**Product**
A rail-mounted, two-axis shape-cutting machine that carries an oxy-fuel torch over steel plate.

**Who needs it and why**
Fabrication shops, shipyards and repair crews buy from our cutting catalogue through distributors. They cut slots, flanges and openings by hand because the plate is too big for their cutting table. They want stored shapes, cut where the plate lies.

**Must do**
- Cut shapes of at least 1,800 x 500 mm, with longer runs possible by joining rails
- Carry a 4.5 kg torch
- Follow a path at 150 to 2,540 mm/min on both axes
- Keep the path within 1 mm, and torch height within 3 mm over the whole field
- Adjust torch height by at least 60 mm, and lean the torch 8° each way along the rail
- One press, or a power loss, stops both drives and shuts the cutting oxygen; no restart by itself

**Set-up**
- One person, on bare steel plate 10 mm or thicker, with no holes or welds
- No lift over 25 kg; nothing longer than 2.7 m
- The carriage goes on and off the rail, and rolls freely by hand, without tools

**Must fit**
- Machine torch with 35 mm (1-3/8 in) barrel and 32-pitch rack
- Propane at 1 bar, preheat oxygen at 3 bar, cutting oxygen at 7 bar; 9/16-18 B-size unions, left-handed for fuel
- 120 V, 60 Hz, NEMA 5-15 outlet; 170 W rated

**Environment**
Sparks, slag and grit; 0 to 40 °C.

**Business**
- 150 machines a year
- Build cost no more than $3,500
- We are a small machine builder with machining, sheet-metal, welding and assembly shops. Regional suppliers offer mouldings, castings, forgings, extrusions, gears, heat treatment, coatings and circuit boards.

## Design

## A 4.5 kg torch nearly a metre from the rail

The worst case is the torch at full reach. With 610 mm of cross stroke it hangs 934 mm from the rail's centre: 44 N x 0.934 m = 41 N m. The arm (about 2.9 kg at 0.25 m) adds 7 N m, and the torch mounting (about 2 kg at 0.8 m) adds 16 N m. In all that is 64 N m.

A carriage standing loose on a 102 mm rail resists with only about 160 N x 0.051 m = 8 N m. The wheels must therefore grip the rail from both sides.

Drive forces are small. Some 26 kg at 0.5 m/s² needs 13 N, and I allow 50 N more for rolling and dragged hoses.

## Choosing the layout

| Question | Taken | Alternative | Why it loses |
|---|---|---|---|
| Holding the rail | Switchable magnets | Screw clamps | They reach only the plate's edge; a cut may lie in its middle |
| Covering the width | Arm running through the carriage | Gantry on two rails | Stiffer, but a second rail set adds about 12 kg and must be laid parallel by one person |
| Traction | Rack and pinion | Friction wheel | Under the machine's weight alone it grips with 255 N x 0.15 = 38 N, less than the 63 N needed; slip spoils the shape |
| Rail section | Open extrusion | Hollow extrusion | Twists far less, but needs a dearer die, and screws no longer pass through one 5 mm web |

The last choice serves the cost aim, but the check overturns it.

## Rail and magnets

The rail is 2,375 mm long, which is 504 pitches of a module 1.5 rack. The teeth therefore run on across a joint. Less the 305 mm deck and two end stops of 26 mm, it leaves 2,018 mm of travel.

Five cross bars carry ten magnets. Three spans are 610 mm and one is 305 mm. A bar stands near each end, so within its travel a wheel never runs more than 56 mm past the last one.

The magnets of a bar stand 184 mm apart. If one bar took the whole overhang, its far magnet would be pulled with (44 N x 0.842 m + 28 N x 0.154 m + 20 N x 0.708 m) / 0.184 m = about 300 N, before the carriage's own weight helps. The magnet is rated at 57 kg, or 559 N.

An aluminium block, bolted over the rack at each end, keeps the carriage from running off. It must take the drive's 630 N peak, and the blow of a carriage rolled against it by hand. With its torch that is 25.5 kg; at 0.5 m/s it carries 3.2 J, and if it is stopped within 0.5 mm it strikes with 2 x 3.2 J / 0.5 mm = 13 kN. The blow lands 21 mm above the rail, and the bolts stand 13 mm from the edge on which the block would tip. Each of the two M8 bolts is then pulled with 13 kN x 21 / 13 / 2 = 10.5 kN, half the 21 kN proof load of class 8.8. The blocks use the splice holes and bolts, so they move to the outer ends of joined rails.

## Wheels that grip and let go

Four hardened vee wheels run in 90° grooves. With about 98 mm between groove flanks, 64 N m gives 650 N on each side, shared by two wheels. The arm lies ahead of the wheels and loads the front ones more, so I design each wheel for 750 N. Double-row bearings are to take this load, which acts at the rim and tilts the wheel with 750 N x 15 mm = 11 N m; their rating and the axle's 6.2 mm neck have yet to be checked against it.

The far wheels stand on eccentric bushes, which set the rack mesh and square the arm. A disc spring drawn up to 1,500 N holds each bush against its seat. The near wheels stand on a bar moved by a star knob. The wheels enter the grooves by 3.2 mm a side, 6.4 mm in all; the bar opens 9 mm.

## One gearmotor for two axes

Both axes use the same 24 V, 46 W motor with 50:1 worm, brake and encoder. One purchased type, fitted twice, serves the cost aim.

| | Travel | Cross |
|---|---|---|
| After the worm | 2:1 spur pair, 15 teeth, module 1.5 | 18 teeth, module 1 |
| Force | 0.1 N m x 50 x 0.55 x 2 x 0.96 / 11.25 mm = 469 N | 0.1 N m x 50 x 0.55 / 9 mm = 305 N |
| Full speed | 51 mm/s | 83 mm/s, held to 42 mm/s |

The surplus force comes with the speed reduction. Peaks are 630 N and 410 N. At 630 N the travel pinion's teeth see about 630 / (6.2 x 1.5 x 0.29) = 234 MPa, so it is case-hardened. Its lower needle bearing carries about 940 N from the rack, against a rating of several kilonewtons.

For free rolling, a cam knob swings the whole travel drive about a pivot. The pinion moves out 3.8 mm, against 3.0 mm of engagement. The pivot lies within 1 mm of the rack's pitch line, so driving force barely turns the plate; the cam holds mainly the tooth separating force and the return spring.

## Arm and torch mounting

The arm is a 12.7 x 38 mm aluminium bar on edge, with hardened steel vee strips on four rollers. At full reach the bare bar lets the torch down by about 2.7 mm under payload, and by about 3.9 mm with the mounting's and its own weight; the screwed strips reduce that. Two dowels in the drive unit's posts place and carry the cross drive.

A column leans 10° each way, so height adjustment follows the torch's axis. A slider gives 75 mm on it. Two nested disc springs press the height knob's friction drag with 640 N, so that it holds 1.2 N m, while the rated torch and its mounting ask 0.54 N m. One spring would hold only 0.6 N m; if it slipped with the slider's lock lever open, the lit torch would drop.

## Materials and processes at 150 a year

| Pieces | Material | Process | What it asks of the shape |
|---|---|---|---|
| Rail, deck, heat sink | 6063-T6 | Extruded, then drilled or milled | One section end to end |
| Magnet bars | A356 | Sand-cast | Draft, and stock on milled faces; 750 a year pay for a pattern, not a die |
| Torch holder | A356 | Investment-cast | Cored bore, seats finished on the mill |
| Wheels | 100Cr6 | Turned, hardened, ground | Stock on vee and bearing seat |
| Drive pinion | 16MnCr5 | Turned, hobbed, case-hardened | Hob run-out, soft keyed end |
| Housing panels | 5052-H32 | Laser-cut, some bent | Flat blanks, no tooling |
| Swivel, rocker and roller plates, rail end stops | 6061-T6 | Milled | Related bores in one set-up |
| Housing posts and corner blocks | 6061-T6 | Sawn, tapped in jigs | Plain bar sections |
| Gas manifold | C360 brass | Milled, nickel-plated | Straight drilled ways |

Motors, bearings, magnets, rollers, strips, valves, solenoid, supply and hand terminal are bought.

## Power, stopping and gas

Rated output is (2 x 2.7 A + 0.3 A) x 24 V = 137 W. At 87% supply efficiency plus 10 W for the solenoid, that is about 167 W at the plug. Peaks reach 180 W at the output of a 200 W supply. Each motor bridge sheds 2 W through a thermal pad into metal: 2 W x 16 K/W = 32 K.

The stop button drops a self-holding relay. The drives lose power, the brakes fall in and the normally closed oxygen solenoid shuts. Only a hand on the start button or a jog toggle pulls the relay in again.

One linked lever pair opens fuel and preheat oxygen. Supply hoses and the mains cord are clamped in an anchor by the carrying handle, on the side away from the torch. Leads to the swinging motors have slack, and the lid's lead has a loop so that the lid can be laid aside.

## Assembly and service

1. Fit rack, front end stop, bars and magnets to the rail.
2. Build the deck with its wheels and run it onto the rail from the end, then bolt on the rear end stop.
3. Build the swivel drive on its floor, dowel the unit to the deck, then close walls and lid.
4. Hang the cross drive, plug in its motor while the sides are open, fit the cover, then run in the arm.
5. Plug on the control module; add torch mounting and gas kit.

The cross mesh is set from outside with two jam nuts. The travel mesh is set at the eccentric wheels.

## Check against the brief

| Target | Verdict |
|---|---|
| 1,800 x 500 mm, joinable | Met: 2,018 x 610 mm |
| Torch height within 3 mm | **Missed.** At 4.5 kg and full reach, rail twist between bars lowers the torch by some 15 mm (estimate, to be tested); a 1.5 kg torch at half stroke, by about 3 mm. The rail must become the hollow extrusion and the arm a deeper bar, sized together, since the bare arm's 3.9 mm alone exceeds the 3 mm; die and rack fastening will cost more |
| 4.5 kg torch | Carried if the wheels' bearings and axles pass their check, but with that sag until rail and arm are changed |
| Path within 1 mm | **Missed on estimate** at 4.5 kg and full reach: the same twist moves the torch's tip, some 75 mm below the rail, sideways by 15 / 934 x 75 = 1.2 mm. Worm backlash adds to it. So does the arm, only 12.7 mm thick along the rail: at 0.5 m/s² the payload bends the bare bar sideways by 2.7 mm x 0.5 / 9.81 x (38 / 12.7)² = 1.2 mm, so it must become thicker too. Lighter torches to be tested. The hollow rail reduces the twist; the backlash has to be measured |
| 150 to 2,540 mm/min | Top speed met; smooth slow running to be tested |
| Height 60 mm, lean 8° | Met: 75 mm, 10° |
| Stop and no restart | Provided by the circuit; to be tested |
| Lift 25 kg | Met on estimate: rail set 12.6 kg, the rest 21 kg with the torch off; a 4.5 kg torch left on would bring it to 25.5 kg, so it must come off first, at its clamp knob. The total of 33.6 kg exceeds my 29 kg budget even before the hollow rail, deeper arm and gas shut-off; to be weighed with them |
| Length 2.7 m | Met: 2,415 mm with splice bars |
| No holes or welds; no tools for carriage | Met for the carriage, by release knob and clutch knob. The magnets need no holes or welds; their hold on 10 mm plate is to be tested |
| Torch, gas and mains connections | Met: the fuel inlet, the fuel valve with its adapter, and the fuel hose are ordered with left-handed unions; the feed pinion's module of 0.8 is a close match to the 32-pitch rack's 0.794, enough for feed by hand. Not shown for 1, 3 and 7 bar: valves, solenoid and hoses must be ordered with those ratings. Flashback arrestors aren't in the model; whether the buyer's torch brings them has to be asked |
| 170 W rated | To be tested: about 167 W at the assumed 87% supply efficiency, but 171 W at 85%, so the supply must be chosen for at least 86% |
| Sparks, grit, 0 to 40 °C | To be tested, once the closed drive unit's temperature is worked out: its supply alone sheds 137 W / 0.87 - 137 W = 20 W |
| $3,500 | Not costed, and due before release; served by the shared gearmotor, pattern casting and flat panels, while the hollow rail, the deeper arm and the gas shut-off add to it |

Extra bars at the three free hole stations shorten the spans where sag matters. Other trade-offs and open points:

- The rack is open to grit, and hard wheels will wear the aluminium grooves. The carriage needs wipers ahead of pinion and wheels, and the grooves need steel strips unless their contact pressure proves low enough.
- The height knob turns stiffly. Raising the rated torch asks 1.2 + 0.54 = 1.74 N m, or 61 N at the rim of the 57 mm knob.
- There are no limit switches: arm and carriage run against their end stops. The spinning rotor's blow on worm and teeth must be worked out, or switches added.
- The stop has a latching red mushroom head of 40 mm, since a plain 16 mm button is easily missed and doesn't stay pressed. In line with the speed knob it would come within 1 mm of it, so it stands nearer the middle of the panel, 10 mm clear of every other control.
- The preheat flame burns on after a stop until its lever is closed. Fuel and preheat oxygen must also shut on a stop or a power loss, and open again only by hand for lighting; their valves and the cutting solenoid must together hold on the 10 W now reckoned for that one.

## A rail that twists, a flame that outlasts the stop

The model that follows still has the open rail, the shallow arm and the hand-closed gas levers. All three hold up its release: the rail section misses two targets, both together with the arm, and the levers can hurt someone.

design.py (build123d, millimetres) builds the pieces and their assembly, and ends with product, the parts list, where each made piece names the folder of its shop programs. Its other words: bodies: what moves as one, the first standing still; joins: how the copies of a body hold; joints: a tree, each at 0 in the pose drawn; stops: copies that meet at the end of a range; loops: pins that close a linkage; couples: gears, screws, belts and cables; followers: pushed along until they touch; springs: their two ends; cables: drawn only; order: each copy with the way it comes from, and how far; show: about six seconds of the product at work; stands: false if it is held, hung or bolted down; mounted: what a wall, door or bench holds; comes_out: pulls right out; carries: the load of its use; yearly: how many are made in a year; spec: the ratings, loads, sizes and flows of such a product; drives: what moves each axis; tools: tool points with their payload; unit: two parts of one bought reducer or screw. Part 1 of 5:

FILE: design.py
"""Rail-mounted two-axis shape machine for oxy-fuel cutting: carriage, drive unit, control module, cross drive and torch holder."""

from functools import cache
from math import acos, cos, degrees, hypot, pi, radians, sin, tan

from build123d import *


# ---- Threads and teeth
PITCH = {3: 0.5, 4: 0.7, 5: 0.8, 6: 1, 8: 1.25, 10: 1.5}
CLEARANCE = {3: 3.4, 4: 4.5, 5: 5.5, 6: 6.6, 8: 9}
SINK = 2.24  # ISO 10642 head, in diameters
PIPE_D, PIPE_PITCH, PIPE_CORE, PIPE_DEPTH = 13.16, 1.337, 11.45, 11  # Rp1/4 ports to ISO 7-1; the fittings seal on their R1/4 taper with oxygen-safe tape, and are drawn parallel
UNION_D, UNION_PITCH = 14.29, 1.411
PRESSURE_ANGLE, BACKLASH = 20, 0.08
FINE_MODULE, FINE_TEETH = 1, 18  # motor pinions and height pinion
FINE_R = FINE_MODULE * FINE_TEETH / 2
ROD_D = 25.4 * 7 / 8  # clamp rod
DOWEL_FIT, DOWEL_PLAY = 0.02, 0.03  # a dowel's hole is reamed this much under size where it is pressed, and over size where it locates
LEAD_IN, EDGE_BREAK = 0.4, 0.3  # at the mouth of a seat; on the cut edges of pieces too long or too thin to tumble
DISC, DISC_FREE, DISC_GAP, DRAG_T = (8.2, 16, 0.6), 1.05, 0.8, 1.5  # disc spring DIN 2093 B 16, drawn free; set to this gap it presses a fibre washer with 320 N, and two of them, nested, press the height knob's with 640 N

# ---- Rail; its own origin is the middle of its top face at the rear end
RAIL_L, RAIL_W, RAIL_H, RAIL_T = 2375, 101.6, 22, 5  # 93-1/2 in is a whole number of rack pitches, so the teeth run on across a splice
RAIL_REAR, RAIL_TOP = -476, 86
RAIL_LEGS = [(23, 26.5), (43.3, 46.8)]
GROOVE_Y, GROOVE_DROP, GROOVE_DEPTH, LIP = 46.8, 6.7, 4, 2.7
RAIL_HOLE_D, RAIL_HOLE_Y, RAIL_HOLE_FIRST, RAIL_HOLE_PITCH, RAIL_HOLE_END = 8.5, 35, 128, 304.8, 13
RAIL_STATIONS = [RAIL_HOLE_FIRST + k * RAIL_HOLE_PITCH for k in range(8)]
RAIL_HOLES = [(x, s * RAIL_HOLE_Y) for x in (RAIL_HOLE_END, *RAIL_STATIONS, RAIL_L - RAIL_HOLE_END) for s in (-1, 1)]
RACK_MODULE = 1.5
RACK_W, RACK_H, RIB_H, RIB_Y = 12.7, 6.35, 3.15, 3.6
RACK_SCREWS = [(52 + k * RAIL_HOLE_PITCH / 2, 8.2) for k in range(16)]  # the rack is clamped flush with the back of its rib while these are drawn up
RACK_HOLE = 5.8  # ISO 273 coarse, so that all of the long row go in
SPLICE_L, SPLICE_W, SPLICE_T = 80, 16, 12
RAIL_STOP, RAIL_STOP_FOOT, RAIL_STOP_WELL = (2 * RAIL_HOLE_END, 94, 24), 5, 18  # an end stop stands over the rack, on the splice holes; its bolts serve a splice as well

# ---- Magnet bars
BAR_STATIONS = [RAIL_REAR + x for x in (*RAIL_STATIONS[::2], RAIL_STATIONS[-1])]  # a bar stands at each end station, so that the carriage never runs out on a free end
BAR_W, BAR_TOP, BAR_ARCH, RING_D, RING_LOW, RING_TOP = 44, RAIL_TOP - RAIL_H, 43, 52, 24, 33
MAGNET_Y, MAGNET_D, MAGNET_NECK, MAGNET_CAP_T = 92, 40, 24, 2.5
BAR_STOCK, BAR_DRAFT = 2.5, 1.5
BAR_SIDE = [(43, BAR_TOP + BAR_STOCK), (MAGNET_Y - 3, RING_TOP + BAR_STOCK), (MAGNET_Y + RING_D, RING_TOP + BAR_STOCK), (MAGNET_Y + RING_D, RING_LOW - BAR_STOCK), (62, RING_LOW - BAR_STOCK), (26, BAR_ARCH)]
MAGNET_SCREWS = [(16 * cos(radians(a)), 16 * sin(radians(a))) for a in (0, 120, 240)]

# ---- Carriage; heights from the top of the deck
DECK_Z, DECK_L, DECK_W, DECK_T = 114, 305, 196, 9.5
SKIRT_T, SKIRT_H, SKIRT_LIP, SKIRT_STEP = 15, 37, 7, 26
DECK_RIB, DECK_RIB_H, DECK_PAD = (-51, -44), 25.5, (54, 74)
WHEEL_X, WHEEL_Y, WHEEL_Z = 106, 64, RAIL_TOP - GROOVE_DROP - DECK_Z
BEARING_W, SPACER_H, SHIM_T, ECCENTRIC, BUSH_D, BUSH_HEX, BUSH_L = 11, 3.5, 0.5, 0.5, 14, 5, 13.5  # double-row bearing 30/8
BAR_LOW = WHEEL_Z + BEARING_W / 2 + SPACER_H
RELEASE_L, RELEASE_W, RELEASE_H, RELEASE_TRAVEL = 236, 18, 15, 9
GUIDE_X, GUIDE_Z, GUIDE_D, GUIDE_L = 76, -19, 8, 55
HANDLE_X, HANDLE_Z, HANDLE_OUT, HANDLE_D, HANDLE_R, HANDLE_THREAD = 63.5, -31.5, 54, 10, 18, (5, 12)
FLOOR_SCREWS = [(-68, -56), (-68, 38), (86, -4), (86, 32)]
FLOOR_PIN, FLOOR_PIN_PROUD, FLOOR_PINS = (5, 12), 5, [(-85, -28), (85, -28)]  # dowels that place the drive unit on the deck
FLOOR_SLOT = (7, FLOOR_PIN[0] + DOWEL_PLAY)  # the rear dowel stands in a hole of the floor; the front one only clocks it, in this slot
GAS_SCREWS, SKIRT_R = [(-141, -28), (-141, 28)], 5
WHEEL_SEAT = 10.995  # radius for a 30/8 bearing, pressed in
WHEEL = [(9.5, -7), (13, -7, 0.3), (13, -4.2), (16.4, -0.8), (16.4, 0.8), (13, 4.2), (13, 8, 0.3),
         (WHEEL_SEAT, 8, 0.4), (WHEEL_SEAT, 6.65), (11.5, 6.65), (11.5, BEARING_W / 2), (WHEEL_SEAT, BEARING_W / 2), (WHEEL_SEAT, -BEARING_W / 2, 0.3), (9.5, -BEARING_W / 2)]
AXLE_THREAD = (15, 26.5)
AXLE = [(0, -4), (6.25, -4, 0.4), (6.25, 0), (4, 0), (4, 12.5), (3.1, 12.5), (3.1, AXLE_THREAD[0]), (4, AXLE_THREAD[0]), (4, AXLE_THREAD[1], 0.9), (0, AXLE_THREAD[1])]
WHEEL_SPACER = [(4.05, 0), (6, 0, 0.3), (6, 2.2), (9, 2.2, 0.3), (9, SPACER_H, 0.3), (4.05, SPACER_H, 0.3)]
# The far wheels stand on eccentrics: turned together they set the pinion's mesh, against each other they square the arm to the rail.
# A thread-locked nut and a disc spring hold each up against its hexagon with 1500 N, twice the wheel's pull; it turns with a spanner until its side screw locks it
BUSH_Z, BUSH_R, BUSH_WAIST, BUSH_GROOVE = BAR_LOW + BUSH_HEX, BUSH_D / 2 - 0.02, 6.3, (3.2, 9.6)
BUSH_WELL, BUSH_SPRING_T, BUSH_THREAD, BUSH_RELIEF, BUSH_TAP = (24, 6.5), 1.2, (15.4, 20.4), 3.85, 12.8
BUSH_LOCK_Z = BUSH_Z + sum(BUSH_GROOVE) / 2
ECCENTRIC_BUSH = [(0, -BUSH_HEX), (10, -BUSH_HEX), (10, 0), (BUSH_R, 0), (BUSH_R, BUSH_GROOVE[0]), *((BUSH_WAIST, z) for z in BUSH_GROOVE), (BUSH_R, BUSH_GROOVE[1]), (BUSH_R, BUSH_L, 0.5),
                  (BUSH_RELIEF, BUSH_L), (BUSH_RELIEF, BUSH_THREAD[0]), (5, BUSH_THREAD[0]), (5, BUSH_THREAD[1], 0.9), (0, BUSH_THREAD[1])]
# The release screw runs in the skirt, and its shoulder pushes the wheel bar through a hard washer; the E-clip (DIN 6799 4) only draws the free bar back
RELEASE_D, RELEASE_PILOT, RELEASE_WASHER, RELEASE_KNOB_Z = 10, 5, (5.3, 15, 2), 1.5
RELEASE_FACE = WHEEL_Y + RELEASE_W / 2 - 1 - DECK_W / 2
RELEASE_THREAD, CLIP_GROOVE = (RELEASE_FACE + RELEASE_WASHER[2], 1), (RELEASE_FACE - RELEASE_W - 0.85, RELEASE_FACE - RELEASE_W - 0.1)
RELEASE_FLAT, AXLE_FLATS = (3, 16), (10, (-4, -1))
RELEASE_SCREW = [(0, CLIP_GROOVE[0] - 1.2), (RELEASE_PILOT / 2, CLIP_GROOVE[0] - 1.2, 0.3), (RELEASE_PILOT / 2, CLIP_GROOVE[0]), *((2, z) for z in CLIP_GROOVE), (RELEASE_PILOT / 2, CLIP_GROOVE[1]),
                 (RELEASE_PILOT / 2, RELEASE_THREAD[0]), *((RELEASE_D / 2, z, 0.8) for z in RELEASE_THREAD), (3.98, RELEASE_THREAD[1]), (3.98, RELEASE_FLAT[1], 0.5), (0, RELEASE_FLAT[1])]

# ---- Drive unit; heights from the top of the deck
DRIVE_X, DRIVE_W, DRIVE_H, PANEL_T, FLOOR_T, POST = (-100, 98), 152, 108, 3, 6, 13
INNER_X, INNER_Y, LID_Z = (DRIVE_X[0] + PANEL_T, DRIVE_X[1] - PANEL_T), DRIVE_W / 2 - PANEL_T, DRIVE_H - PANEL_T
POST_X, POST_Y = (INNER_X[0] + POST / 2, INNER_X[1] - POST / 2), INNER_Y - POST / 2
POSTS = [(x, s * POST_Y) for x in POST_X for s in (-1, 1)]
SIDE_SCREW_Z, END_SCREW_Z = (21, 73), (29, 81)
SIDE_SCREWS = [(x, z) for x in POST_X for z in SIDE_SCREW_Z]
END_SCREWS = [(s * POST_Y, z) for s in (-1, 1) for z in END_SCREW_Z]
POST_PIN, POST_PIN_IN, POST_PINS = (4, 16), 9, [(s * POST_Y, 55) for s in (-1, 1)]  # dowels in the front posts that place and carry the cross drive
EARTH_LAND, POST_LAND = 10, POST + 2  # masked from the coat round an earth stud, and where a plate lies on a bare post: wider than the post, so that no coat holds the two apart
SIDE_LANDS, END_LANDS = [(x, DRIVE_H / 2) for x in POST_X], [(s * POST_Y, DRIVE_H / 2) for s in (-1, 1)]
COAT_ROOM = 0.3  # at each coated edge that stands between the walls
INSET_X, INSET_W = (INNER_X[0] + COAT_ROOM, INNER_X[1] - COAT_ROOM), 2 * (INNER_Y - COAT_ROOM)
CORNER_X, CORNER, CORNER_DROP, CORNER_SHIFT = -3, (20, 10, 15), 8, 5
SINK_BASE, SINK_DEPTH, SINK_POCKET, FINS, FIN_T = 7, 27, 7.8, 14, (3.2, 2)
FIN_PITCH = (DRIVE_H - 2 - FIN_T[0]) / (FINS - 1)
INLET, INLET_WINDOW, INLET_SCREW = (5, 66), (73, 27), 46.5  # IEC C14 inlet module
CONTACTOR, EARTH = (-43, 26), (42, 22)
SOCKET_HOLE, SOCKET_R, SOCKET_SCREWS = 17.5, 25.4 * 3 / 8, [(a, b) for a in (-10.3, 10.3) for b in (-10.3, 10.3)]  # MS circular connector, shell 12, thread 3/4-20
DB25, DB9, SUB_FLANGE = (38.4, 47, 42.5), (16.3, 25, 20.5), 1.2  # D-sub to IEC 60807: width of the socket's shell, screw spacing, width of the cut-out
SUB_SHELL, SUB_WINDOW, SUB_SLOPE = (7.9, 2.5), (11.4, 3.4), 10  # height and corner radius; slope of the sides
TOP_PLUG, FRONT_PLUGS = (59, 0), [((-15, 90), DB25), ((36, 90), DB9)]
SUPPLY, SUPPLY_AT, SUPPLY_SCREW = (102, 51, 32), (27, 46), 40
BOARD_T, BOARD_GAP, DRIVER, DRIVER_AT = 1.6, 5, (100, 56), (0, 73)
DRIVER_HOLES = [(a, b) for a in (-46, 46) for b in (-23.7, 23.7)]
BRIDGE_AT, GAP_PAD = (-26.5, 0), (26, 20)  # the bridge chip, and the pad that leads its heat from the back of the board into the wall
DRIVER_PLUG_ROW, DRIVER_PLUGS = 17, {"supply": -36.5, "motor": -26.5, "brake": -17.5, "encoder": -8, "signal": 8}

# ---- Travel drive and its clutch, all
PINION_TEETH, PINION_SHIFT, PINION_FACE, PINION_LOW = 15, 0.3, 8, RAIL_TOP + RIB_H + 0.15 - DECK_Z
PINION_R = RACK_MODULE * PINION_TEETH / 2
PINION_Y = RACK_MODULE * (1 - PINION_SHIFT) - PINION_R
GEAR_TEETH, GEAR_FACE, HUB_H, WORM_RATIO = 36, 8, 8, 50
OUTPUT_X = -FINE_MODULE * (GEAR_TEETH + FINE_TEETH) / 2
SLIDE_GAP, SWIVEL_T, STAND_OFF_L, MOTOR_PLATE_T, SLEEVE_D = 0.5, 9.5, 22.5, 6, 24
SWIVEL_Z = FLOOR_T + SLIDE_GAP
SWIVEL_TOP = SWIVEL_Z + SWIVEL_T
GEAR_Z, MOTOR_PLATE_Z = SWIVEL_TOP + 3.5, SWIVEL_TOP + STAND_OFF_L
STAND_OFFS = [(x, PINION_Y + y) for x in (-54, 24) for y in (-18, 18)]
SWIVEL_PIVOT, SWIVEL_KEEPERS, SWIVEL_SWING = (60, 2), [(-42, 23), (-69, -26)], 3.8
CAM_X, CAM_Y, CAM_Z, CAM_R, CAM_THROW, FOLLOWER_D = 44, -52, 27, 7.5, 1.75, 8
CAM_PAST, STOP_PIN, STOP_PIN_X, STOP_PIN_SEAT = 8, (3, 10), 11.5, 5.5  # engaged, the cam lies on its stop this many degrees past dead centre
CAM_CENTRE = (-CAM_THROW * cos(radians(CAM_PAST)), CAM_THROW * sin(radians(CAM_PAST)))
CAM_STOPS = [(x, -STOP_PIN[0]) for x in (STOP_PIN_X, -STOP_PIN_X)]
FOLLOWER = (CAM_X + CAM_CENTRE[0] - CAM_R - FOLLOWER_D / 2, CAM_Y)
SPRING_D, SPRING_WIRE, SPRING_L, SPRING_FREE, SPRING_SEAT, SPRING_EDGE = 6, 1, 18, 26, 5, 17
SPRING_GAP, SPRING_Z = SPRING_L - 2 * SPRING_SEAT, SLIDE_GAP + SWIVEL_T / 2
SPRING_BLOCK, SPRING_BLOCK_SCREW = (24, 12, 11), 8
SWIVEL_OUTLINE = [(-80, -35), (SPRING_EDGE, -35), (SPRING_EDGE, -60), (39, -60), (39, -35), (71, -8), (71, 15), (-28, 15), (-31, 40), (-52, 40), (-80, -12)]
CLUTCH_BLOCK, CLUTCH_BLOCK_Y, CLUTCH_BLOCK_SCREW = (32, 9.5, 30), -67.75, 8
CLUTCH_KNOB_L, CLUTCH_WASHERS, WAVE_GAP, WAVE_FREE = 21, 2.2, 0.6, 0.9  # a wave washer is drawn free, into the knob that it brakes
MOTOR_SCREWS, MOTOR_PILOT, MOTOR_SHAFT, WORM_Y, WORM_Z = [(a, b) for a in (-16, 16) for b in (-16, 16)], 18, 32.5, 18, 22
NEEDLE_SEAT, TOP_SEAT = 7.975, 9.495  # radii: HK1210 and F6800, pressed in
SLEEVE = [(NEEDLE_SEAT, -31.5, 0.4), (11, -31.5, 0.4), (11, -SWIVEL_T), (SLEEVE_D / 2 + 0.03, -SWIVEL_T, 0.5), (SLEEVE_D / 2 + 0.03, 0), (15, 0), (15, 2.5, 0.4), (TOP_SEAT, 2.5, 0.3), (TOP_SEAT, -2), (NEEDLE_SEAT, -2, 0.3)]
PINION_STEP, PINION_L = GEAR_Z - 5 - PINION_LOW, GEAR_Z + HUB_H + GEAR_FACE - PINION_LOW
GEAR_KEY, MOTOR_KEY = (3, 3.2, 6.4), (2, 2.8, 5)  # DIN 6885 keys: size, floor of the seat, roof of the keyway
KEYWAY_PLAY = 0.04  # D10, so that a hub slides on over its key
GEAR_KEY_L, GEAR_KEY_Z = 12, PINION_L - (HUB_H + GEAR_FACE) / 2
PINION_SHAFT = [(0, PINION_FACE), (6.8, PINION_FACE), (5.99, PINION_FACE + 0.8), (5.99, PINION_STEP, 0.3), (5, PINION_STEP), (5, PINION_L, 0.5), (0, PINION_L)]
STAND_OFF = [(2, 0), (4.5, 0, 0.3), (4.5, STAND_OFF_L, 0.3), (2, STAND_OFF_L)]
PIVOT_L = SLIDE_GAP + SWIVEL_T + 0.15
PIVOT_THREAD, PIVOT_SLOT = (-5.9, -1), (1.5, (PIVOT_L + 2, PIVOT_L + 4))
PIVOT_SCREW = [(0, PIVOT_THREAD[0]), (2.5, PIVOT_THREAD[0], 0.5), (2.5, PIVOT_THREAD[1]), (1.95, PIVOT_THREAD[1]), (1.95, 0), (3.98, 0), (3.98, PIVOT_L), (6.5, PIVOT_L), (6.5, PIVOT_L + 4, 0.4), (0, PIVOT_L + 4)]
CAM_W, CAM_FLAT = 11, (18, 33)
COLLAR_R, CAM_PIN_Z = CAM_R + CAM_THROW + 0.25, -2.5
CAM_SHAFT = [(0, -16), (COLLAR_R, -16), (COLLAR_R, 0, 0.3), (3.98, 0), (3.98, 33, 0.5), (0, 33)]
CLUTCH_KNOB = [(4, 0, 0.3), (9.5, 0, 0.5), (9.5, CLUTCH_KNOB_L, 0.5), (4, CLUTCH_KNOB_L, 0.5)]

# ---- Control module; heights from the top of the drive unit
CONTROL_X, CONTROL_H, CONTROL_T, BEND_R = (-100, 85), 130, 3, 3
COVER_X, COVER_W, COVER_Z, COVER_T, FACE_X, FACE_T = (-83.5, 80), 145, (6.5, 106), 2, (-76, 73), 1
CONTROL_POST, CONTROL_POST_Z = 10, (7, 99)
CONTROL_POST_X, CONTROL_POST_Y = (COVER_X[0] + COVER_T + CONTROL_POST / 2, COVER_X[1] - COVER_T - CONTROL_POST / 2), INNER_Y - CONTROL_POST / 2
GUARD_SCREW_Z, COVER_SCREW_Z = (15, 80), (22, 73)
GUARD_SCREWS = [(x, z) for x in CONTROL_POST_X for z in GUARD_SCREW_Z] + [(CORNER_X, COVER_Z[1] - COVER_T - CORNER_DROP)]
LEDGE_Y, LEDGE_L, LEDGE_Z, LEDGE_SCREW, LEDGE_BOARD_SCREW = 12, 100, 19, 38, 45
COVER_SCREWS = [(s * CONTROL_POST_Y, z) for s in (-1, 1) for z in COVER_SCREW_Z] + [(LEDGE_Y + s * LEDGE_SCREW, LEDGE_Z) for s in (-1, 1)]
FACE_SCREWS = [(CORNER_X + CORNER_SHIFT, s * CONTROL_POST_Y) for s in (-1, 1)]
CONTROL_SCREWS, CLINCH_HOLE = [(x, y) for x in (-90, 44) for y in (-54, 54)], 5.4  # self-clinching nuts M4
GUARD_HOLE, TERMINAL_SOCKET = (70, 121), (-32, 73)
CONTROL_ROW, CONTROL_STEP, SWITCH_HOLE, POT_HOLE = 29, 41, 12.2, 10.2
TOGGLES = [(-CONTROL_STEP - 3, CONTROL_ROW), (-CONTROL_STEP - 3, -CONTROL_ROW)]
BUTTONS = [(-1, CONTROL_ROW), (CONTROL_STEP - 3, CONTROL_ROW)]  # start, reset
STOP_AT, STOP_HOLE = (-8, -12), 16.2  # the stop's mushroom head stands 10 clear of every other control
POT = (CONTROL_STEP - 3, -CONTROL_ROW)
PROCESSOR, PROCESSOR_X, PROCESSOR_Z = (158, LEDGE_L), sum(CONTROL_POST_X) / 2, LEDGE_Z + CONTROL_POST / 2
PROCESSOR_PLUGS = {"terminal": (-56, -42), "cross jog": (-40, -42), "stop": (0, -42), "speed": (28, -42), "harness": (52, -42), "travel jog": (-42, 42), "start": (0, 42), "reset": (40, 42)}
PROCESSOR_HOLES = [(x - PROCESSOR_X, s * LEDGE_BOARD_SCREW) for x in CONTROL_POST_X for s in (-1, 1)]

# ---- Cross drive; its own origin is the middle of its back face, on the deck
CROSS_Y, CROSS_L, CROSS_W, CROSS_H, CROSS_T = -4, 140, 186, 134, 2
PLATE_Y, PLATE_TOP = CROSS_W / 2 - CROSS_T, CROSS_H - CROSS_T
BACK_T, BACK_WEB, BACK_POCKET = 14, 3, ((-78, 78), (19, 112))
BACK_GAP = 0.5  # the back plate hangs on its dowels, clear of the deck
ROLLER_PLATE_X, ROLLER_PLATE_T, FRONT_T = 87, 9.5, 8
CROSS_SCREW_X, CROSS_SCREW_Z, CROSS_SCREW_Y = (8, ROLLER_PLATE_X + ROLLER_PLATE_T / 2, CROSS_L - FRONT_T / 2), (21, 112), 62
TIE_L, TIES = ROLLER_PLATE_X - BACK_T, [(-74, 125), (74, 125), (-74, 10), (74, 10)]
THUMB, THUMB_L, THUMB_BAR_SCREW, THUMB_TURNS = (61, -63), 50, (31.5, -61), 43
THUMB_UP, THUMB_NUT = 8, (10, 3.2)  # two jam nuts under the head are the screw's stop: they set the cross pinion's mesh from outside
ARM_SLOT = (99, (45, 96))
ARM_L, ARM_T, ARM_H, ARM_FRONT, ARM_END, ARM_Z, STROKE = 1016, 12.7, 38, 225, -449, 185, 610
ARM_X = ARM_FRONT - ARM_T
TRACK_T, TRACK_H, TRACK_SHOULDER, TRACK_SCREW_Z = 4.7, 11.1, (0.8, 3.2), 15.2  # size 1 vee track; its mounting shoulder is this deep, and lies this far under the apex
TRACK_X, TRACK_TIP = TRACK_SHOULDER[0] - TRACK_T / 2, ARM_H / 2 + TRACK_SHOULDER[1]
# The tracks' shoulders lie on the arm's edges and carry the rollers' load. Shanks and heads have 1 of room in the tracks; the heads lie sunk, to pass the cross pinion
TRACK_HOLE, TRACK_COUNTERBORE = 4, (6.8, 1.8)
ARM_STATIONS = [ARM_L / 2 + (k - 5.5) * 88.9 for k in range(12)]
ARM_RACK_Y, ARM_RACK_L, ARM_RACK, ARM_RACK_LOW, ARM_RACK_SCREW_Z = 87, 842, 12, -5, 2.5
STUB_SCREWS = [12, 32]
ROLLER_Y, ROLLER_R, ROLLER_W, ROLLER_SHIFT = 62, 10, 8, 0.4
ROLLERS = [(s * ROLLER_Y, ARM_Z - DECK_Z + t * (TRACK_TIP + ROLLER_R + 0.03)) for t in (1, -1) for s in (-1, 1)]
ROLLER_BUSH_L = ARM_X + TRACK_X - DRIVE_X[1] - ROLLER_W / 2 - ROLLER_PLATE_X - ROLLER_PLATE_T
ROLLER_BORE, ROLLER_FLATS = 5.1, (11, (0, 6))
ROLLER_BUSH = [(0, 0), (6.5, 0, 0.3), (6.5, ROLLER_BUSH_L - 1), (5.5, ROLLER_BUSH_L), (4, ROLLER_BUSH_L), (4, ROLLER_BUSH_L + ROLLER_W - 0.2, 0.3), (0, ROLLER_BUSH_L + ROLLER_W - 0.2)]
CROSS_PINION = (40, ARM_Z - DECK_Z + ARM_RACK_LOW + FINE_MODULE - FINE_R)
ROCKER_X, ROCKER_PIVOT, ROCKER_KEEPERS, ROCKER_SWING = ROLLER_PLATE_X - SLIDE_GAP - SWIVEL_T, (-11, 72), [(55, 90), (73, 50)], 3.5
ROCKER_PIN, ROCKER_SPRING = (THUMB[1], CROSS_H + THUMB_UP - THUMB_L - 4), (24, 86)  # the thumb screw bears on a third roller bush
ROCKER_OUTLINE = [(-71, 78), (-25, 61), (15, 35), (84, 35), (84, 67), (65, 67), (65, 104), (44, 104), (44, ROCKER_SPRING[1]), (-45, ROCKER_SPRING[1]), (-55, 96), (-71, 96)]
TIE_THREAD = (5, 13)
TIE_BAR = [(0, 0), (6, 0, 0.4), (6, TIE_L, 0.4), (0, TIE_L)]
ARM_STOP, ARM_STOP_GAP, ARM_STOP_SCREWS, STOP_SCREW_X = (31.5, 25, 8), 0.5, (-7.5, 7.5), 8
ARM_STOP_Z = ARM_Z - DECK_Z - TRACK_TIP - ARM_STOP_GAP - ARM_STOP[2] / 2
WING_HOLE, WING_HOLE_Y = (3.3, 3), 85
STOP_SCREWS = [(STOP_SCREW_X, CROSS_Y - ARM_END + s * (STROKE / 2 + ARM_STOP[1] / 2 + 5)) for s in (-1, 1)]
CROSS_DRIVER_AT = (0, 49)

# ---- Torch group; its own origin is on the stub's axis, at the end of the arm
STUB_X, STUB_L, TONGUE_L, TONGUE_T = 4, 51, 42, 6
BLOCK_X, BLOCK_H, INDEX_Y, SWIVEL_BLOCK_Y = (-45, 24), 32, (-32, -16), (-51, -32)
LEAN, LEAN_R, LEAN_ANGLE, INDEX_PIN_D = 10, 34, 186, 5
LEAN_BOLT = (LEAN_R * cos(radians(LEAN_ANGLE)), LEAN_R * sin(radians(LEAN_ANGLE)))
CUP_BOLT, CUP_HEAD, CUP_NECK, CUP_THREAD = (6, 50), (16, 3.5), (6, 4), 18  # DIN 603; its square neck runs in the slot, so that it can't turn with the lever
LEAN_SLOT = LEAN + 3  # the neck's corners meet the slot's round ends this much sooner
COLUMN, COLUMN_AT, COLUMN_SCREW_X = (24, 15, 170), (-27, -40.5, 13), 5
LIFT_RACK, LIFT_RACK_Z, LIFT_RACK_LAND, LIFT_RACK_FOOT = (8, 7, 156), 14, 12, 4
LIFT_RACK_X = (LIFT_RACK[0] - COLUMN[0]) / 2
SLIDER_X, SLIDER_Y, SLIDER_H, SLIDER_EAR, SLIDER_Z, LIFT_RANGE = (-19, 22), (-17.5, 36.5), 54, 6, 84, (-62, 13)
LIFT_PINION = (COLUMN[1] / 2 + LIFT_RACK[1] - FINE_MODULE + FINE_R, 24)
LIFT_STOPS = [SLIDER_Z + LIFT_RANGE[0] - 2.75, SLIDER_Z + SLIDER_H + LIFT_RANGE[1] + 2.75]
LIFT_BORE, LIFT_FLOOR, LIFT_FACE, LIFT_SHAFT_OUT = 21, -12.5, 9, 54
GIB_SCREWS, LOCK, STUD, STUD_SEAT, STUD_SEAT_L, COLLAR_T = [(0, 8), (0, 42)], (10.5, 51), (5, 26), 16, 8.8, 2
SLIDER_WAY = [(-12.05, -7.55), (12.05, -7.55), (12.05, 7.55), (-3.7, 7.55), (-3.7, 14.9), (-12.05, 14.9)]
CLAMP_L, CLAMP_H, CLAMP_REACH, CLAMP_BOLT, CLAMP_SLIT = 40, 32, 40, 25, 2
LUG, LUG_Y, HOLDER_DROP, HOLDER_FLAT = 13, -28.5, 48, 9
HOLDER_ROD_Y, HOLDER_ROD_L, HOLDER_SEAT, HOLDER_SEAT_L = -8, 80, 16, 11
# The two spigots are slip fits, set with retaining compound; they turn freely while a coiled spring pin draws the cross holes into line
CROSS_PIN, STUD_PIN, HOLDER_PIN, SPIGOT_PLAY = (4, 28), 4.3, 5, 0.03
BOLT_POCKET = (16.4, 13.2, 3)  # keeps the clamp bolt's hexagon from turning
TORCH_D, HOLDER_D, HOLDER_Z, HOLDER_BOSS = 35.2, 42, (-33, 47), 32  # 1-3/8 in machine torch
FEED, FEED_BARREL, FEED_BORE = (-28, -2), (-22, 11), 14
FEED_MODULE, FEED_TEETH, FEED_SHIFT, FEED_FACE_W = 0.8, 15, 0.12, 8.4  # for the 32-pitch rack of a machine torch
HOLDER_SCREWS = [(25, -21), (25, 35)]
JOURNAL_R = ROD_D / 2 - 0.02
STUB_COLLAR = (25, -INDEX_Y[1] - 3, -INDEX_Y[1])  # the index block's shoulder
ARM_STUB = [(0, -TONGUE_L), (ROD_D / 2, -TONGUE_L), (ROD_D / 2, STUB_COLLAR[1]), *((STUB_COLLAR[0] / 2, z, 0.3) for z in STUB_COLLAR[1:]), (JOURNAL_R, STUB_COLLAR[2]), (JOURNAL_R, STUB_L, 0.6), (0, STUB_L)]
LIFT_FLAT = (-LIFT_SHAFT_OUT, 14 - LIFT_SHAFT_OUT)
LIFT_PINION_X = LIFT_FLOOR + 0.15
LIFT_BUSH_L = SLIDER_X[1] - LIFT_PINION_X - LIFT_FACE
LIFT_THREAD = (LIFT_FACE + LIFT_BUSH_L + 0.5, LIFT_FACE + LIFT_BUSH_L + 12.6)  # for the nut that sets the drag
LIFT_SHAFT = [(0, -LIFT_SHAFT_OUT), (3.98, -LIFT_SHAFT_OUT, 0.5), (3.98, LIFT_THREAD[1], 0.8), (0, LIFT_THREAD[1])]
LIFT_BUSH = [(4, 0, 0.3), (LIFT_BORE / 2 + 0.035, 0, 0.6), (LIFT_BORE / 2 + 0.035, LIFT_BUSH_L, 0.3), (4, LIFT_BUSH_L)]
SLIDER_STUD = [(0, 0.5 - STUD_SEAT_L), ((STUD_SEAT - SPIGOT_PLAY) / 2, 0.5 - STUD_SEAT_L, 0.5), ((STUD_SEAT - SPIGOT_PLAY) / 2, 0), (13, 0), (13, COLLAR_T), (JOURNAL_R, COLLAR_T), (JOURNAL_R, COLLAR_T + CLAMP_L, 0.6), (0, COLLAR_T + CLAMP_L)]
HOLDER_ROD = [(0, 0), (ROD_D / 2, 0, 0.6), (ROD_D / 2, HOLDER_ROD_L), ((HOLDER_SEAT - SPIGOT_PLAY) / 2, HOLDER_ROD_L), ((HOLDER_SEAT - SPIGOT_PLAY) / 2, HOLDER_ROD_L + HOLDER_SEAT_L - 1, 0.5), (0, HOLDER_ROD_L + HOLDER_SEAT_L - 1)]
FEED_FLAT, FEED_TAP, KNOB_FLOOR = (-35, -22), (4, 9), 20  # a screw in the knob's middle draws it on against the disc spring
FEED_SHAFT = [(0, FEED_FLAT[0]), (3.98, FEED_FLAT[0], 0.5), (3.98, 15, 0.5), (0, 15)]
FEED_BUSH = [(4, 0, 0.3), (FEED_BORE / 2 + 0.02, 0, 0.5), (FEED_BORE / 2 + 0.02, 17.8, 0.3), (4, 17.8)]

# ---- Handle with cable anchor; heights from the top of the deck
ANCHOR_X, ANCHOR_T, ANCHOR_TOP, ANCHOR_FOOT, ANCHOR_SCREWS = -122, 12.7, (157, 91), (20, 98), [34, 78.5]
ANCHOR_HOLES = [(86, 36), (126, 48)]
ANCHOR_HANDLE_L, ANCHOR_CLAMP_X, ANCHOR_BLOCK_X, ANCHOR_BLOCK, ANCHOR_SEAT, ANCHOR_STUD = 190, -107, -143, (13, 32, 80), 20, 31.5
ANCHOR_THREAD = (8, 20)
ANCHOR_HANDLE = [(0, 0), (ROD_D / 2, 0, 0.4), (ROD_D / 2, ANCHOR_HANDLE_L, 1), (0, ANCHOR_HANDLE_L)]
ANCHOR_ROD = [(0, 0), (ANCHOR_SEAT / 2 + 0.02, 0, 0.5), (ANCHOR_SEAT / 2 + 0.02, ANCHOR_BLOCK[0]), (ROD_D / 2, ANCHOR_BLOCK[0]), (ROD_D / 2, 76, 0.6), (0, 76)]
VEE_T, VEE = 3, 22

# ---- Gas kit; its own origin is the middle of the box, on the level of the deck
GAS_X, GAS_BOX, GAS_T, GAS_BASE_T, GAS_R = -211, (80, 140, 50), 3, 4, 6
GAS_LID_Z = GAS_BASE_T + GAS_BOX[2]
GAS_TOP = GAS_LID_Z + GAS_T
PILLARS = [(a, b) for a in (-32, 32) for b in (-62, 62)]
PILLAR_THREAD = (4, 9)
GAS_PILLAR = [(0, 0), (4, 0, 0.3), (4, GAS_BOX[2], 0.3), (0, GAS_BOX[2])]
CORD, GAS_EARTH, LID_GLANDS = (-40, 29), (-14, 25), [(2, 12), (26, -2), (10, 38)]  # solenoid, contactor and jumper cables
RELAY_AT, RELAY_SCREW, STRIP_AT, STRIP_SCREW = (8, -14), 23.8, (10, 37), 15
PORT_X, PORT_Y, PORT_PITCH, PORT_Z, MANIFOLD_X, MANIFOLD_L, MANIFOLD_H, GAS_BORE = -24, -6, 38, 10, (-21, 11), 104, 28, 6
PORTS = [PORT_PITCH, 0, -PORT_PITCH]  # fuel, preheat oxygen, cutting oxygen
MANIFOLD_SCREWS, MANIFOLD_HOLE_Z = [(0, -PORT_PITCH / 2), (0, PORT_PITCH / 2)], 22
VALVE_STEM, VALVE_H, VALVE_OUT, VALVE_LEVER, VALVE_TURN, LINK_T = 26, 36, 37, 19, 80, 3
SOLENOID_Z, SOLENOID_D, NIPPLE_H, SOLENOID_ENTRY = 40, 38, 6, (50, 38)
SWIVEL_NUT, SWIVEL_SEAT = (6.5, 17), 9.5  # valves and solenoid stand on swivel nuts, so that none of them has to turn to be fitted; the cone seats are drawn flat
HOSE_D, HOSE_NUT, FERRULE, HOSE_TOP, HOSE_JOG, BUNDLE, BAND_Z = 13, 22, 14, 274, 138, 14, 168

# ---- Hand-held terminal, lying on the work
TERMINAL_AT, TERMINAL_L, TERMINAL_HEAD, TERMINAL_GRIP, KEY, KEY_PITCH = (-81, -236), 196, (66, 103, 28), (80, 24), 13.5, 17.2
KEYS = [(23 + a * KEY_PITCH, (b - 1.5) * KEY_PITCH) for a in range(6) for b in range(4)]
DISPLAY, DISPLAY_X, TERMINAL_CORD, TERMINAL_SEAM = (23, 76), 160, 15, (6, 6.6)


# ---- Features that many pieces share; they act on the part that is being built
UP, DOWN = (Align.CENTER, Align.CENTER, Align.MIN), (Align.CENTER, Align.CENTER, Align.MAX)
CUT = Mode.SUBTRACT


def spots(side, at, points=((0, 0),)):
    """Places on the face that looks toward side ("+X", "-Z" ...), with z out of the face. points: the other two coordinates, in order."""
    axis = "XYZ".index(side[1])
    out = [int(side[0] + "1") * (k == axis) for k in range(3)]
    return [Plane((*p[:axis], at, *p[axis:]), x_dir=(0, 1, 0) if axis == 0 else (1, 0, 0), z_dir=out).location for p in points]


def around(centre, points):
    return [(centre[0] + a, centre[1] + b) for a, b in points]


def both(size):
    return (-size / 2, size / 2)


def block(x, y, z, mode=Mode.ADD):
    with Locations((sum(x) / 2, sum(y) / 2, sum(z) / 2)):
        Box(abs(x[1] - x[0]), abs(y[1] - y[0]), abs(z[1] - z[0]), mode=mode)


def boss(places, d, height):
    with Locations(*places):
        Cylinder(d / 2, height, align=UP)


def drill(places, d, depth):
    with Locations(*places):
        Cylinder(d / 2, depth, align=DOWN, mode=CUT)


def mouth(places, d, lead):
    """A 90 degree lead-in or countersink, lead wider a side than the hole."""
    with Locations(*places):
        Cone(d / 2, d / 2 + lead, lead, align=DOWN, mode=CUT)


def seat(places, d, depth):
    drill(places, d, depth)
    mouth(places, d, LEAD_IN)


def tap(places, size, depth):
    """A blind thread, with the tap drill two pitches deeper."""
    drill(places, size, depth)
    drill(places, size - PITCH[size], depth + 2 * PITCH[size])


def tap_through(places, size, depth):
    drill(places, size, depth)


def countersink(places, size, depth):
    drill(places, CLEARANCE[size], depth)
    mouth(places, CLEARANCE[size], (SINK * size - CLEARANCE[size]) / 2)


def extruded(axis, sketch, span, mode=Mode.ADD):
    """The sketch, drawn in the other two coordinates, from span[0] to span[1] along the axis."""
    plane = {"X": Plane.YZ.offset(span[0]), "Y": Plane.XZ.offset(-span[1]), "Z": Plane.XY.offset(span[0])}[axis]
    extrude(plane * sketch, span[1] - span[0], dir=plane.z_dir, mode=mode)


def outline(points, radius=0):
    turn = sum(a[0] * b[1] - a[1] * b[0] for a, b in zip(points, [*points[1:], points[0]]))
    with BuildSketch(mode=Mode.PRIVATE) as s:
        Polygon(*(points if turn > 0 else points[::-1]), align=None)
        if radius:
            fillet(s.vertices(), radius)
    return s.sketch


def rectangle(a, b, radius=0):
    return outline([(a[0], b[0]), (a[1], b[0]), (a[1], b[1]), (a[0], b[1])], radius)


def hexagon(flats):
    return outline([(flats / cos(pi / 6) / 2 * cos(k * pi / 3), flats / cos(pi / 6) / 2 * sin(k * pi / 3)) for k in range(6)])


def arc_slot(centre, start, angle, width):
    """The way that a pin at start takes when it swings about centre."""
    way = Vector(*start) - Vector(*centre)
    with BuildSketch(mode=Mode.PRIVATE) as s:
        SlotArc(Edge.make_three_point_arc(*(Vector(*centre) + way.rotate(Axis.Z, angle * k / 2) for k in range(3))), width)
    return s.sketch


def chamfered(profile):
    """The corners (r, z) of a turned profile; a third number chamfers that corner."""
    points = []
    for before, p, after in zip([profile[-1], *profile], profile, [*profile[1:], profile[0]]):
        for q in (before, after) if len(p) > 2 else (None,):
            step = p[2] / hypot(q[0] - p[0], q[1] - p[1]) if q else 0
            points.append((p[0] + (q[0] - p[0]) * step, p[1] + (q[1] - p[1]) * step) if q else p)
    return points


def turn(profile, place=Location(), mode=Mode.ADD):
    revolve(place * (Plane.XZ * outline(chamfered(profile))), Axis(place), mode=mode)


def turned(profile):
    with BuildPart() as p:
        turn(profile)
    return p.part


def ring(bore, outside, height):
    return turned([(bore / 2, 0), (outside / 2, 0), (outside / 2, height), (bore / 2, height)])


def set_screw_flat(radius, span):
    block((radius - 0.5, radius + 1), both(2 * radius), span, CUT)


def keyway(key, span):
    block((0, key[2]), both(key[0] + KEYWAY_PLAY), span, CUT)


def key_body(key, length, z, mode=Mode.ADD):
    """A round-ended key on the +x side of a shaft, or its seat."""
    with BuildSketch(mode=Mode.PRIVATE) as s:
        with Locations((0, z)):
            SlotOverall(length, key[0], rotation=90)
    extruded("X", s.sketch, (key[1], key[1] + key[0]), mode)


def spanner_flats(across, span):
    for s in (-1, 1):
        block((s * across / 2, s * across), both(2 * across), span, CUT)


def bent_section(path, t, r):
    """A sheet of thickness t along the middle line path, bent to an inside radius r."""
    with BuildSketch(mode=Mode.PRIVATE) as s:
        with BuildLine():
            FilletPolyline(*path, radius=r + t / 2)
        trace(line_width=t)
    return s.sketch


def gear_outline(module, teeth, shift=0):
    """Involute teeth, the first on +x."""
    angle, pitch = radians(PRESSURE_ANGLE), module * teeth / 2
    base, tip, root = pitch * cos(angle), pitch + module * (1 + shift), pitch - module * (1.25 - shift)
    half = lambda r: (pi / 2 + 2 * shift * tan(angle) - BACKLASH / module) / teeth + tan(angle) - angle - tan(acos(base / r)) + acos(base / r)
    low = max(base, root + 0.3 * module)
    flank = [(root, half(low) + 0.15 * module / root), *((r, half(r)) for r in (low, (low + tip) / 2, tip))]
    at = lambda k, side: [(r * cos(2 * pi * k / teeth + side * a), r * sin(2 * pi * k / teeth + side * a)) for r, a in flank]
    with BuildSketch(mode=Mode.PRIVATE) as s:
        with BuildLine():
            for k in range(teeth):
                rising, falling = at(k, -1), at(k, 1)
                for side in (rising, falling):
                    Line(*side[:2])
                    ThreePointArc(*side[1:])
                Line(rising[-1], falling[-1])
                Line(falling[0], at(k + 1, -1)[0])
        make_face()
    return s.sketch


def rack_gaps(module, first, count):
    """The corners of count tooth gaps, the first centred at first, below tips that lie on 0."""
    slope, half = tan(radians(PRESSURE_ANGLE)), pi * module / 4 + BACKLASH / 2
    wide, narrow, deep = half + module * slope, half - 1.25 * module * slope, 2.25 * module
    return [(first + k * pi * module + a, b) for k in range(count) for a, b in ((-wide, 0), (-narrow, deep), (narrow, deep), (wide, 0))]


def d_shape(width, height, radius):
    """The outline of a D-sub, wide side toward +y, this wide over its rounded corners."""
    slope = radians(SUB_SLOPE)
    wide = width / 2 - radius + radius / tan(pi / 4 - slope / 2)
    narrow = wide - height * tan(slope)
    return outline([(-narrow, -height / 2), (narrow, -height / 2), (wide, height / 2), (-wide, height / 2)], radius)


def plug_window(side, at, centre, shell, depth, size):
    """The cut-out of a D-sub that lies along y, and its two screw holes."""
    place = spots(side, at, [centre])[0] * Rot(0, 0, 90 * (side[1] == "Z"))
    extrude(place * d_shape(shell[2], *SUB_WINDOW), depth, dir=-place.z_axis.direction, mode=CUT)
    tap_through([place * Pos(a, 0, 0) for a in both(shell[1])], size, depth)


# ---- Rail
RAIL_HALF = [(RAIL_LEGS[0][0], -RAIL_T), (RAIL_LEGS[0][0], -RAIL_H), (RAIL_LEGS[0][1], -RAIL_H), (RAIL_LEGS[0][1], -RAIL_T), (RAIL_LEGS[1][0], -RAIL_T), (RAIL_LEGS[1][0], -RAIL_H),
             (RAIL_LEGS[1][1], -RAIL_H), (RAIL_LEGS[1][1], -2 * GROOVE_DROP), (RAIL_W / 2, -2 * GROOVE_DROP), (RAIL_W / 2, -GROOVE_DROP - GROOVE_DEPTH), (GROOVE_Y, -GROOVE_DROP), (RAIL_W / 2, -LIP), (RAIL_W / 2, 0)]
RAIL_SECTION = [*RAIL_HALF, (RACK_W, 0), (RACK_W, RIB_H), (RIB_Y, RIB_H), (RIB_Y, 0), *((-y, z) for y, z in RAIL_HALF[::-1])]
RACK_GAPS = round(RAIL_L / (pi * RACK_MODULE))
RACK_FIRST = (RAIL_L - (RACK_GAPS - 1) * pi * RACK_MODULE) / 2


def make_rail():
    with BuildPart() as p:
        extruded("X", outline(RAIL_SECTION), (0, RAIL_L))
        drill(spots("+Z", 0, RAIL_HOLES), RAIL_HOLE_D, RAIL_T)
        mouth(spots("+Z", 0, RAIL_HOLES), RAIL_HOLE_D, EDGE_BREAK)
        drill(spots("+Z", RIB_H, RACK_SCREWS), RACK_HOLE, RIB_H + RAIL_T)
    return p.part


def make_rail_rack():
    with BuildPart() as p:
        extruded("Z", outline([(0, 0), *rack_gaps(RACK_MODULE, RACK_FIRST, RACK_GAPS), (RAIL_L, 0), (RAIL_L, RACK_W), (0, RACK_W)]), (0, RACK_H))
        tap_through(spots("+Z", RACK_H, RACK_SCREWS), 5, RACK_H)
    return p.part


def make_splice_bar():
    with BuildPart() as p:
        block(both(SPLICE_L), both(SPLICE_W), (-SPLICE_T, 0))
        tap_through(spots("+Z", 0, [(x, 0) for x in both(2 * RAIL_HOLE_END)]), 8, SPLICE_T)
    return p.part


def make_rail_stop():
    with BuildPart() as p:
        block(both(RAIL_STOP[0]), both(RAIL_STOP[1]), (0, RAIL_STOP[2]))
        block(both(RAIL_STOP[0]), (-1, RACK_W + 1), (0, RIB_H + RACK_H + 1), CUT)
        bolts = spots("+Z", RAIL_STOP[2], [(0, y) for y in both(2 * RAIL_HOLE_Y)])
        drill(bolts, CLEARANCE[8], RAIL_STOP[2])
        drill(bolts, RAIL_STOP_WELL, RAIL_STOP[2] - RAIL_STOP_FOOT)
    return p.part


BAR_ENDS = [(0, y) for y in both(2 * MAGNET_Y)]


def magnet_bar_casting():
    """The bar as it is cast: parted at x = 0, with stock on its top, its feet and its rings."""
    with BuildPart() as p:
        with BuildSketch(Plane.YZ) as side:
            Polygon(*BAR_SIDE[::-1], *((-y, z) for y, z in BAR_SIDE), align=None)
            fillet([v for v in side.vertices() if v.Y == BAR_ARCH], 30)
        extrude(amount=BAR_W, both=True, taper=BAR_DRAFT)
        with BuildSketch(Plane.XY):
            Rectangle(BAR_W, 2 * MAGNET_Y)
            with Locations(*BAR_ENDS):
                Circle(RING_D / 2)
        extrude(amount=2 * BAR_TOP, mode=Mode.INTERSECT)
    return p.part


def make_magnet_bar():
    with BuildPart() as p:
        add(magnet_bar_casting())
        block(both(2 * RING_D), both(4 * MAGNET_Y), (RING_LOW, BAR_TOP), Mode.INTERSECT)
        drill(spots("+Z", BAR_TOP, BAR_ENDS), RING_D + 1, BAR_TOP - RING_TOP)
        drill(spots("+Z", RING_TOP, BAR_ENDS), MAGNET_NECK, RING_TOP - RING_LOW)
        drill(spots("+Z", RING_TOP, [q for end in BAR_ENDS for q in around(end, MAGNET_SCREWS)]), CLEARANCE[3], RING_TOP - RING_LOW)
        tap(spots("+Z", BAR_TOP, [(0, y) for y in both(2 * RAIL_HOLE_Y)]), 8, 16)
    return p.part


def make_magnet_cap():
    with BuildPart() as p:
        boss(spots("+Z", 0), RING_D - 1, MAGNET_CAP_T)
        drill(spots("+Z", MAGNET_CAP_T), 12, MAGNET_CAP_T)
        drill(spots("+Z", MAGNET_CAP_T, MAGNET_SCREWS), CLEARANCE[3], MAGNET_CAP_T)
    return p.part


# ---- Carriage
SKIRT = [(DECK_W / 2 - SKIRT_T, -DECK_T), (DECK_W / 2 - SKIRT_T, -SKIRT_STEP), (DECK_W / 2 - SKIRT_LIP, -SKIRT_STEP), (DECK_W / 2 - SKIRT_LIP, -SKIRT_H), (DECK_W / 2, -SKIRT_H), (DECK_W / 2, 0)]
DECK_SECTION = [*SKIRT, *((-y, z) for y, z in SKIRT[::-1]), (DECK_RIB[0], -DECK_T), (DECK_RIB[0], -DECK_RIB_H), (DECK_RIB[1], -DECK_RIB_H), (DECK_RIB[1], -DECK_T),
                (DECK_PAD[0], -DECK_T), (DECK_PAD[0], BUSH_Z + SHIM_T), (DECK_PAD[1], BUSH_Z + SHIM_T), (DECK_PAD[1], -DECK_T)]

FAR_BUSHES = [(x + ECCENTRIC, WHEEL_Y) for x in both(2 * WHEEL_X)]
PINION_WINDOW = (0, PINION_Y - 2)


def make_deck():
    with BuildPart() as p:
        extruded("X", outline(DECK_SECTION), both(DECK_L))
        fillet(p.edges().filter_by(Axis.Y).group_by(Axis.Z)[0], SKIRT_R)
        drill(spots("+Z", 0, [PINION_WINDOW]), 32, DECK_T)
        drill(spots("+Z", 0, FAR_BUSHES), *BUSH_WELL)
        seat(spots("+Z", -BUSH_WELL[1], FAR_BUSHES), BUSH_D, SKIRT_H)
        seat(spots("+Z", 0, FLOOR_PINS), FLOOR_PIN[0] - DOWEL_FIT, DECK_T)
        tap_through(spots("+Y", DECK_W / 2, [(x, BUSH_LOCK_Z) for x, _ in FAR_BUSHES]), 6, DECK_W / 2 - WHEEL_Y)
        tap_through(spots("+Z", 0, FLOOR_SCREWS + GAS_SCREWS), 6, DECK_T)
        drill(spots("+Z", 0, [(ANCHOR_X + ANCHOR_T / 2, y) for y in ANCHOR_SCREWS]), CLEARANCE[5], DECK_T)
        seat(spots("-Y", -DECK_W / 2, [(x, GUIDE_Z) for x in both(2 * GUIDE_X)]), GUIDE_D - DOWEL_FIT, GUIDE_L)
        tap_through(spots("-Y", -DECK_W / 2, [(0, GUIDE_Z)]), RELEASE_D, SKIRT_T)
        drill(spots("-Y", -DECK_W / 2, [(x, HANDLE_Z) for x in both(2 * HANDLE_X)]), CLEARANCE[5], SKIRT_LIP)
    return p.part


def make_handle():
    with BuildPart() as p:
        with BuildLine() as path:
            FilletPolyline((-HANDLE_X, 0), (-HANDLE_X, -HANDLE_OUT), (HANDLE_X, -HANDLE_OUT), (HANDLE_X, 0), radius=HANDLE_R)
        with BuildSketch(Plane.XZ.shift_origin((-HANDLE_X, 0, 0))):
            Circle(HANDLE_D / 2)
        sweep(path=path.line)
        tap(spots("+Y", 0, [(x, 0) for x in both(2 * HANDLE_X)]), *HANDLE_THREAD)
    return p.part


def make_release_bar():
    with BuildPart() as p:
        block(both(RELEASE_L), (-RELEASE_W / 2 + 1, RELEASE_W / 2 + 1), (0, RELEASE_H))
        tap_through(spots("-Z", 0, [(x, 0) for x in both(2 * WHEEL_X)]), 8, RELEASE_H)
        face = -RELEASE_W / 2 + 1
        seat(spots("-Y", face, [(x, GUIDE_Z - BAR_LOW) for x in both(2 * GUIDE_X)]), GUIDE_D + 0.1, RELEASE_W)
        seat(spots("-Y", face, [(0, GUIDE_Z - BAR_LOW)]), RELEASE_PILOT + 0.2, RELEASE_W)
    return p.part


def make_release_screw():
    with BuildPart() as p:
        turn(RELEASE_SCREW)
        set_screw_flat(4, RELEASE_FLAT)
    return p.part


def make_wheel():
    return turned(WHEEL)


def make_wheel_axle():
    with BuildPart() as p:
        turn(AXLE)
        spanner_flats(*AXLE_FLATS)
    return p.part


def make_wheel_spacer():
    return turned(WHEEL_SPACER)


def make_wheel_shim():
    return ring(BUSH_D + 0.3, 20, SHIM_T)


def make_eccentric_bush():
    with BuildPart() as p:
        turn(ECCENTRIC_BUSH)
        extruded("Z", hexagon(17), (-BUSH_HEX, BUSH_THREAD[1]), Mode.INTERSECT)
        tap(spots("-Z", -BUSH_HEX, [(-ECCENTRIC, 0)]), 8, BUSH_TAP)
    return p.part


# ---- Drive unit
SWIVEL_BLOCK_AT = (SPRING_EDGE - SPRING_GAP - SPRING_BLOCK[1] / 2, CAM_Y)
SWIVEL_BLOCK_SCREWS = around(SWIVEL_BLOCK_AT, [(0, a) for a in both(2 * SPRING_BLOCK_SCREW)])
CLUTCH_BLOCK_SCREWS = [(CAM_X + a, CLUTCH_BLOCK_Y) for a in both(2 * CLUTCH_BLOCK_SCREW)]
SUPPLY_SCREWS = around(SUPPLY_AT, [(a, 0) for a in both(2 * SUPPLY_SCREW)])
LID_SCREWS = [*POSTS, (CORNER_X + CORNER_SHIFT, -INNER_Y + CORNER[1] / 2)]


def make_drive_floor():
    with BuildPart() as p:
        block(INSET_X, both(INSET_W), (0, FLOOR_T))
        drill(spots("+Z", FLOOR_T, [PINION_WINDOW]), 32, FLOOR_T)
        drill(spots("+Z", FLOOR_T, FLOOR_SCREWS), CLEARANCE[6], FLOOR_T)
        seat(spots("-Z", 0, FLOOR_PINS[:1]), FLOOR_PIN[0] + DOWEL_PLAY, FLOOR_T)
        with BuildSketch():
            with Locations(FLOOR_PINS[1]):
                SlotOverall(*FLOOR_SLOT)
        extrude(amount=FLOOR_T, mode=CUT)
        chamfer(p.edges(Select.LAST).group_by(Axis.Z)[0], LEAD_IN)
        tap_through(spots("+Z", FLOOR_T, [SWIVEL_PIVOT, *SWIVEL_KEEPERS]), 5, FLOOR_T)
        tap_through(spots("+Z", FLOOR_T, SWIVEL_BLOCK_SCREWS), 4, FLOOR_T)
        countersink(spots("-Z", 0, POSTS + SUPPLY_SCREWS), 3, FLOOR_T)
        countersink(spots("-Z", 0, CLUTCH_BLOCK_SCREWS), 4, FLOOR_T)
    return p.part


def make_drive_post():
    with BuildPart() as p:
        block(both(POST), both(POST), (0, LID_Z - FLOOR_T))
        tap_through(spots("+X", POST / 2, [(0, z - FLOOR_T) for z in END_SCREW_Z]), 4, POST)
        tap_through(spots("+Y", POST / 2, [(0, z - FLOOR_T) for z in SIDE_SCREW_Z]), 4, POST)
        tap(spots("-Z", 0) + spots("+Z", LID_Z - FLOOR_T), 3, 8)
        seat(spots("+X", POST / 2, [(0, POST_PINS[0][1] - FLOOR_T)]), POST_PIN[0] - DOWEL_FIT, POST)
    return p.part


def make_corner_block():
    with BuildPart() as p:
        block((-CORNER[0] / 2 + CORNER_SHIFT / 2, CORNER[0] / 2 + CORNER_SHIFT / 2), both(CORNER[1]), (-CORNER[2], 0))
        tap_through(spots("+Y", CORNER[1] / 2, [(0, -CORNER_DROP)]), 3, CORNER[1])
        tap_through(spots("+Z", 0, [(CORNER_SHIFT, 0)]), 3, CORNER[2])
    return p.part


def make_side_panel():
    with BuildPart() as p:
        block((DRIVE_X[0], INNER_X[1]), (0, PANEL_T), (0, DRIVE_H))
        drill(spots("-Y", 0, SIDE_SCREWS), CLEARANCE[4], PANEL_T)
        drill(spots("-Y", 0, [(CORNER_X, LID_Z - CORNER_DROP)]), CLEARANCE[3], PANEL_T)
        drill(spots("-Y", 0, [(CAM_X, CAM_Z)]), CLEARANCE[8], PANEL_T)
    return p.part
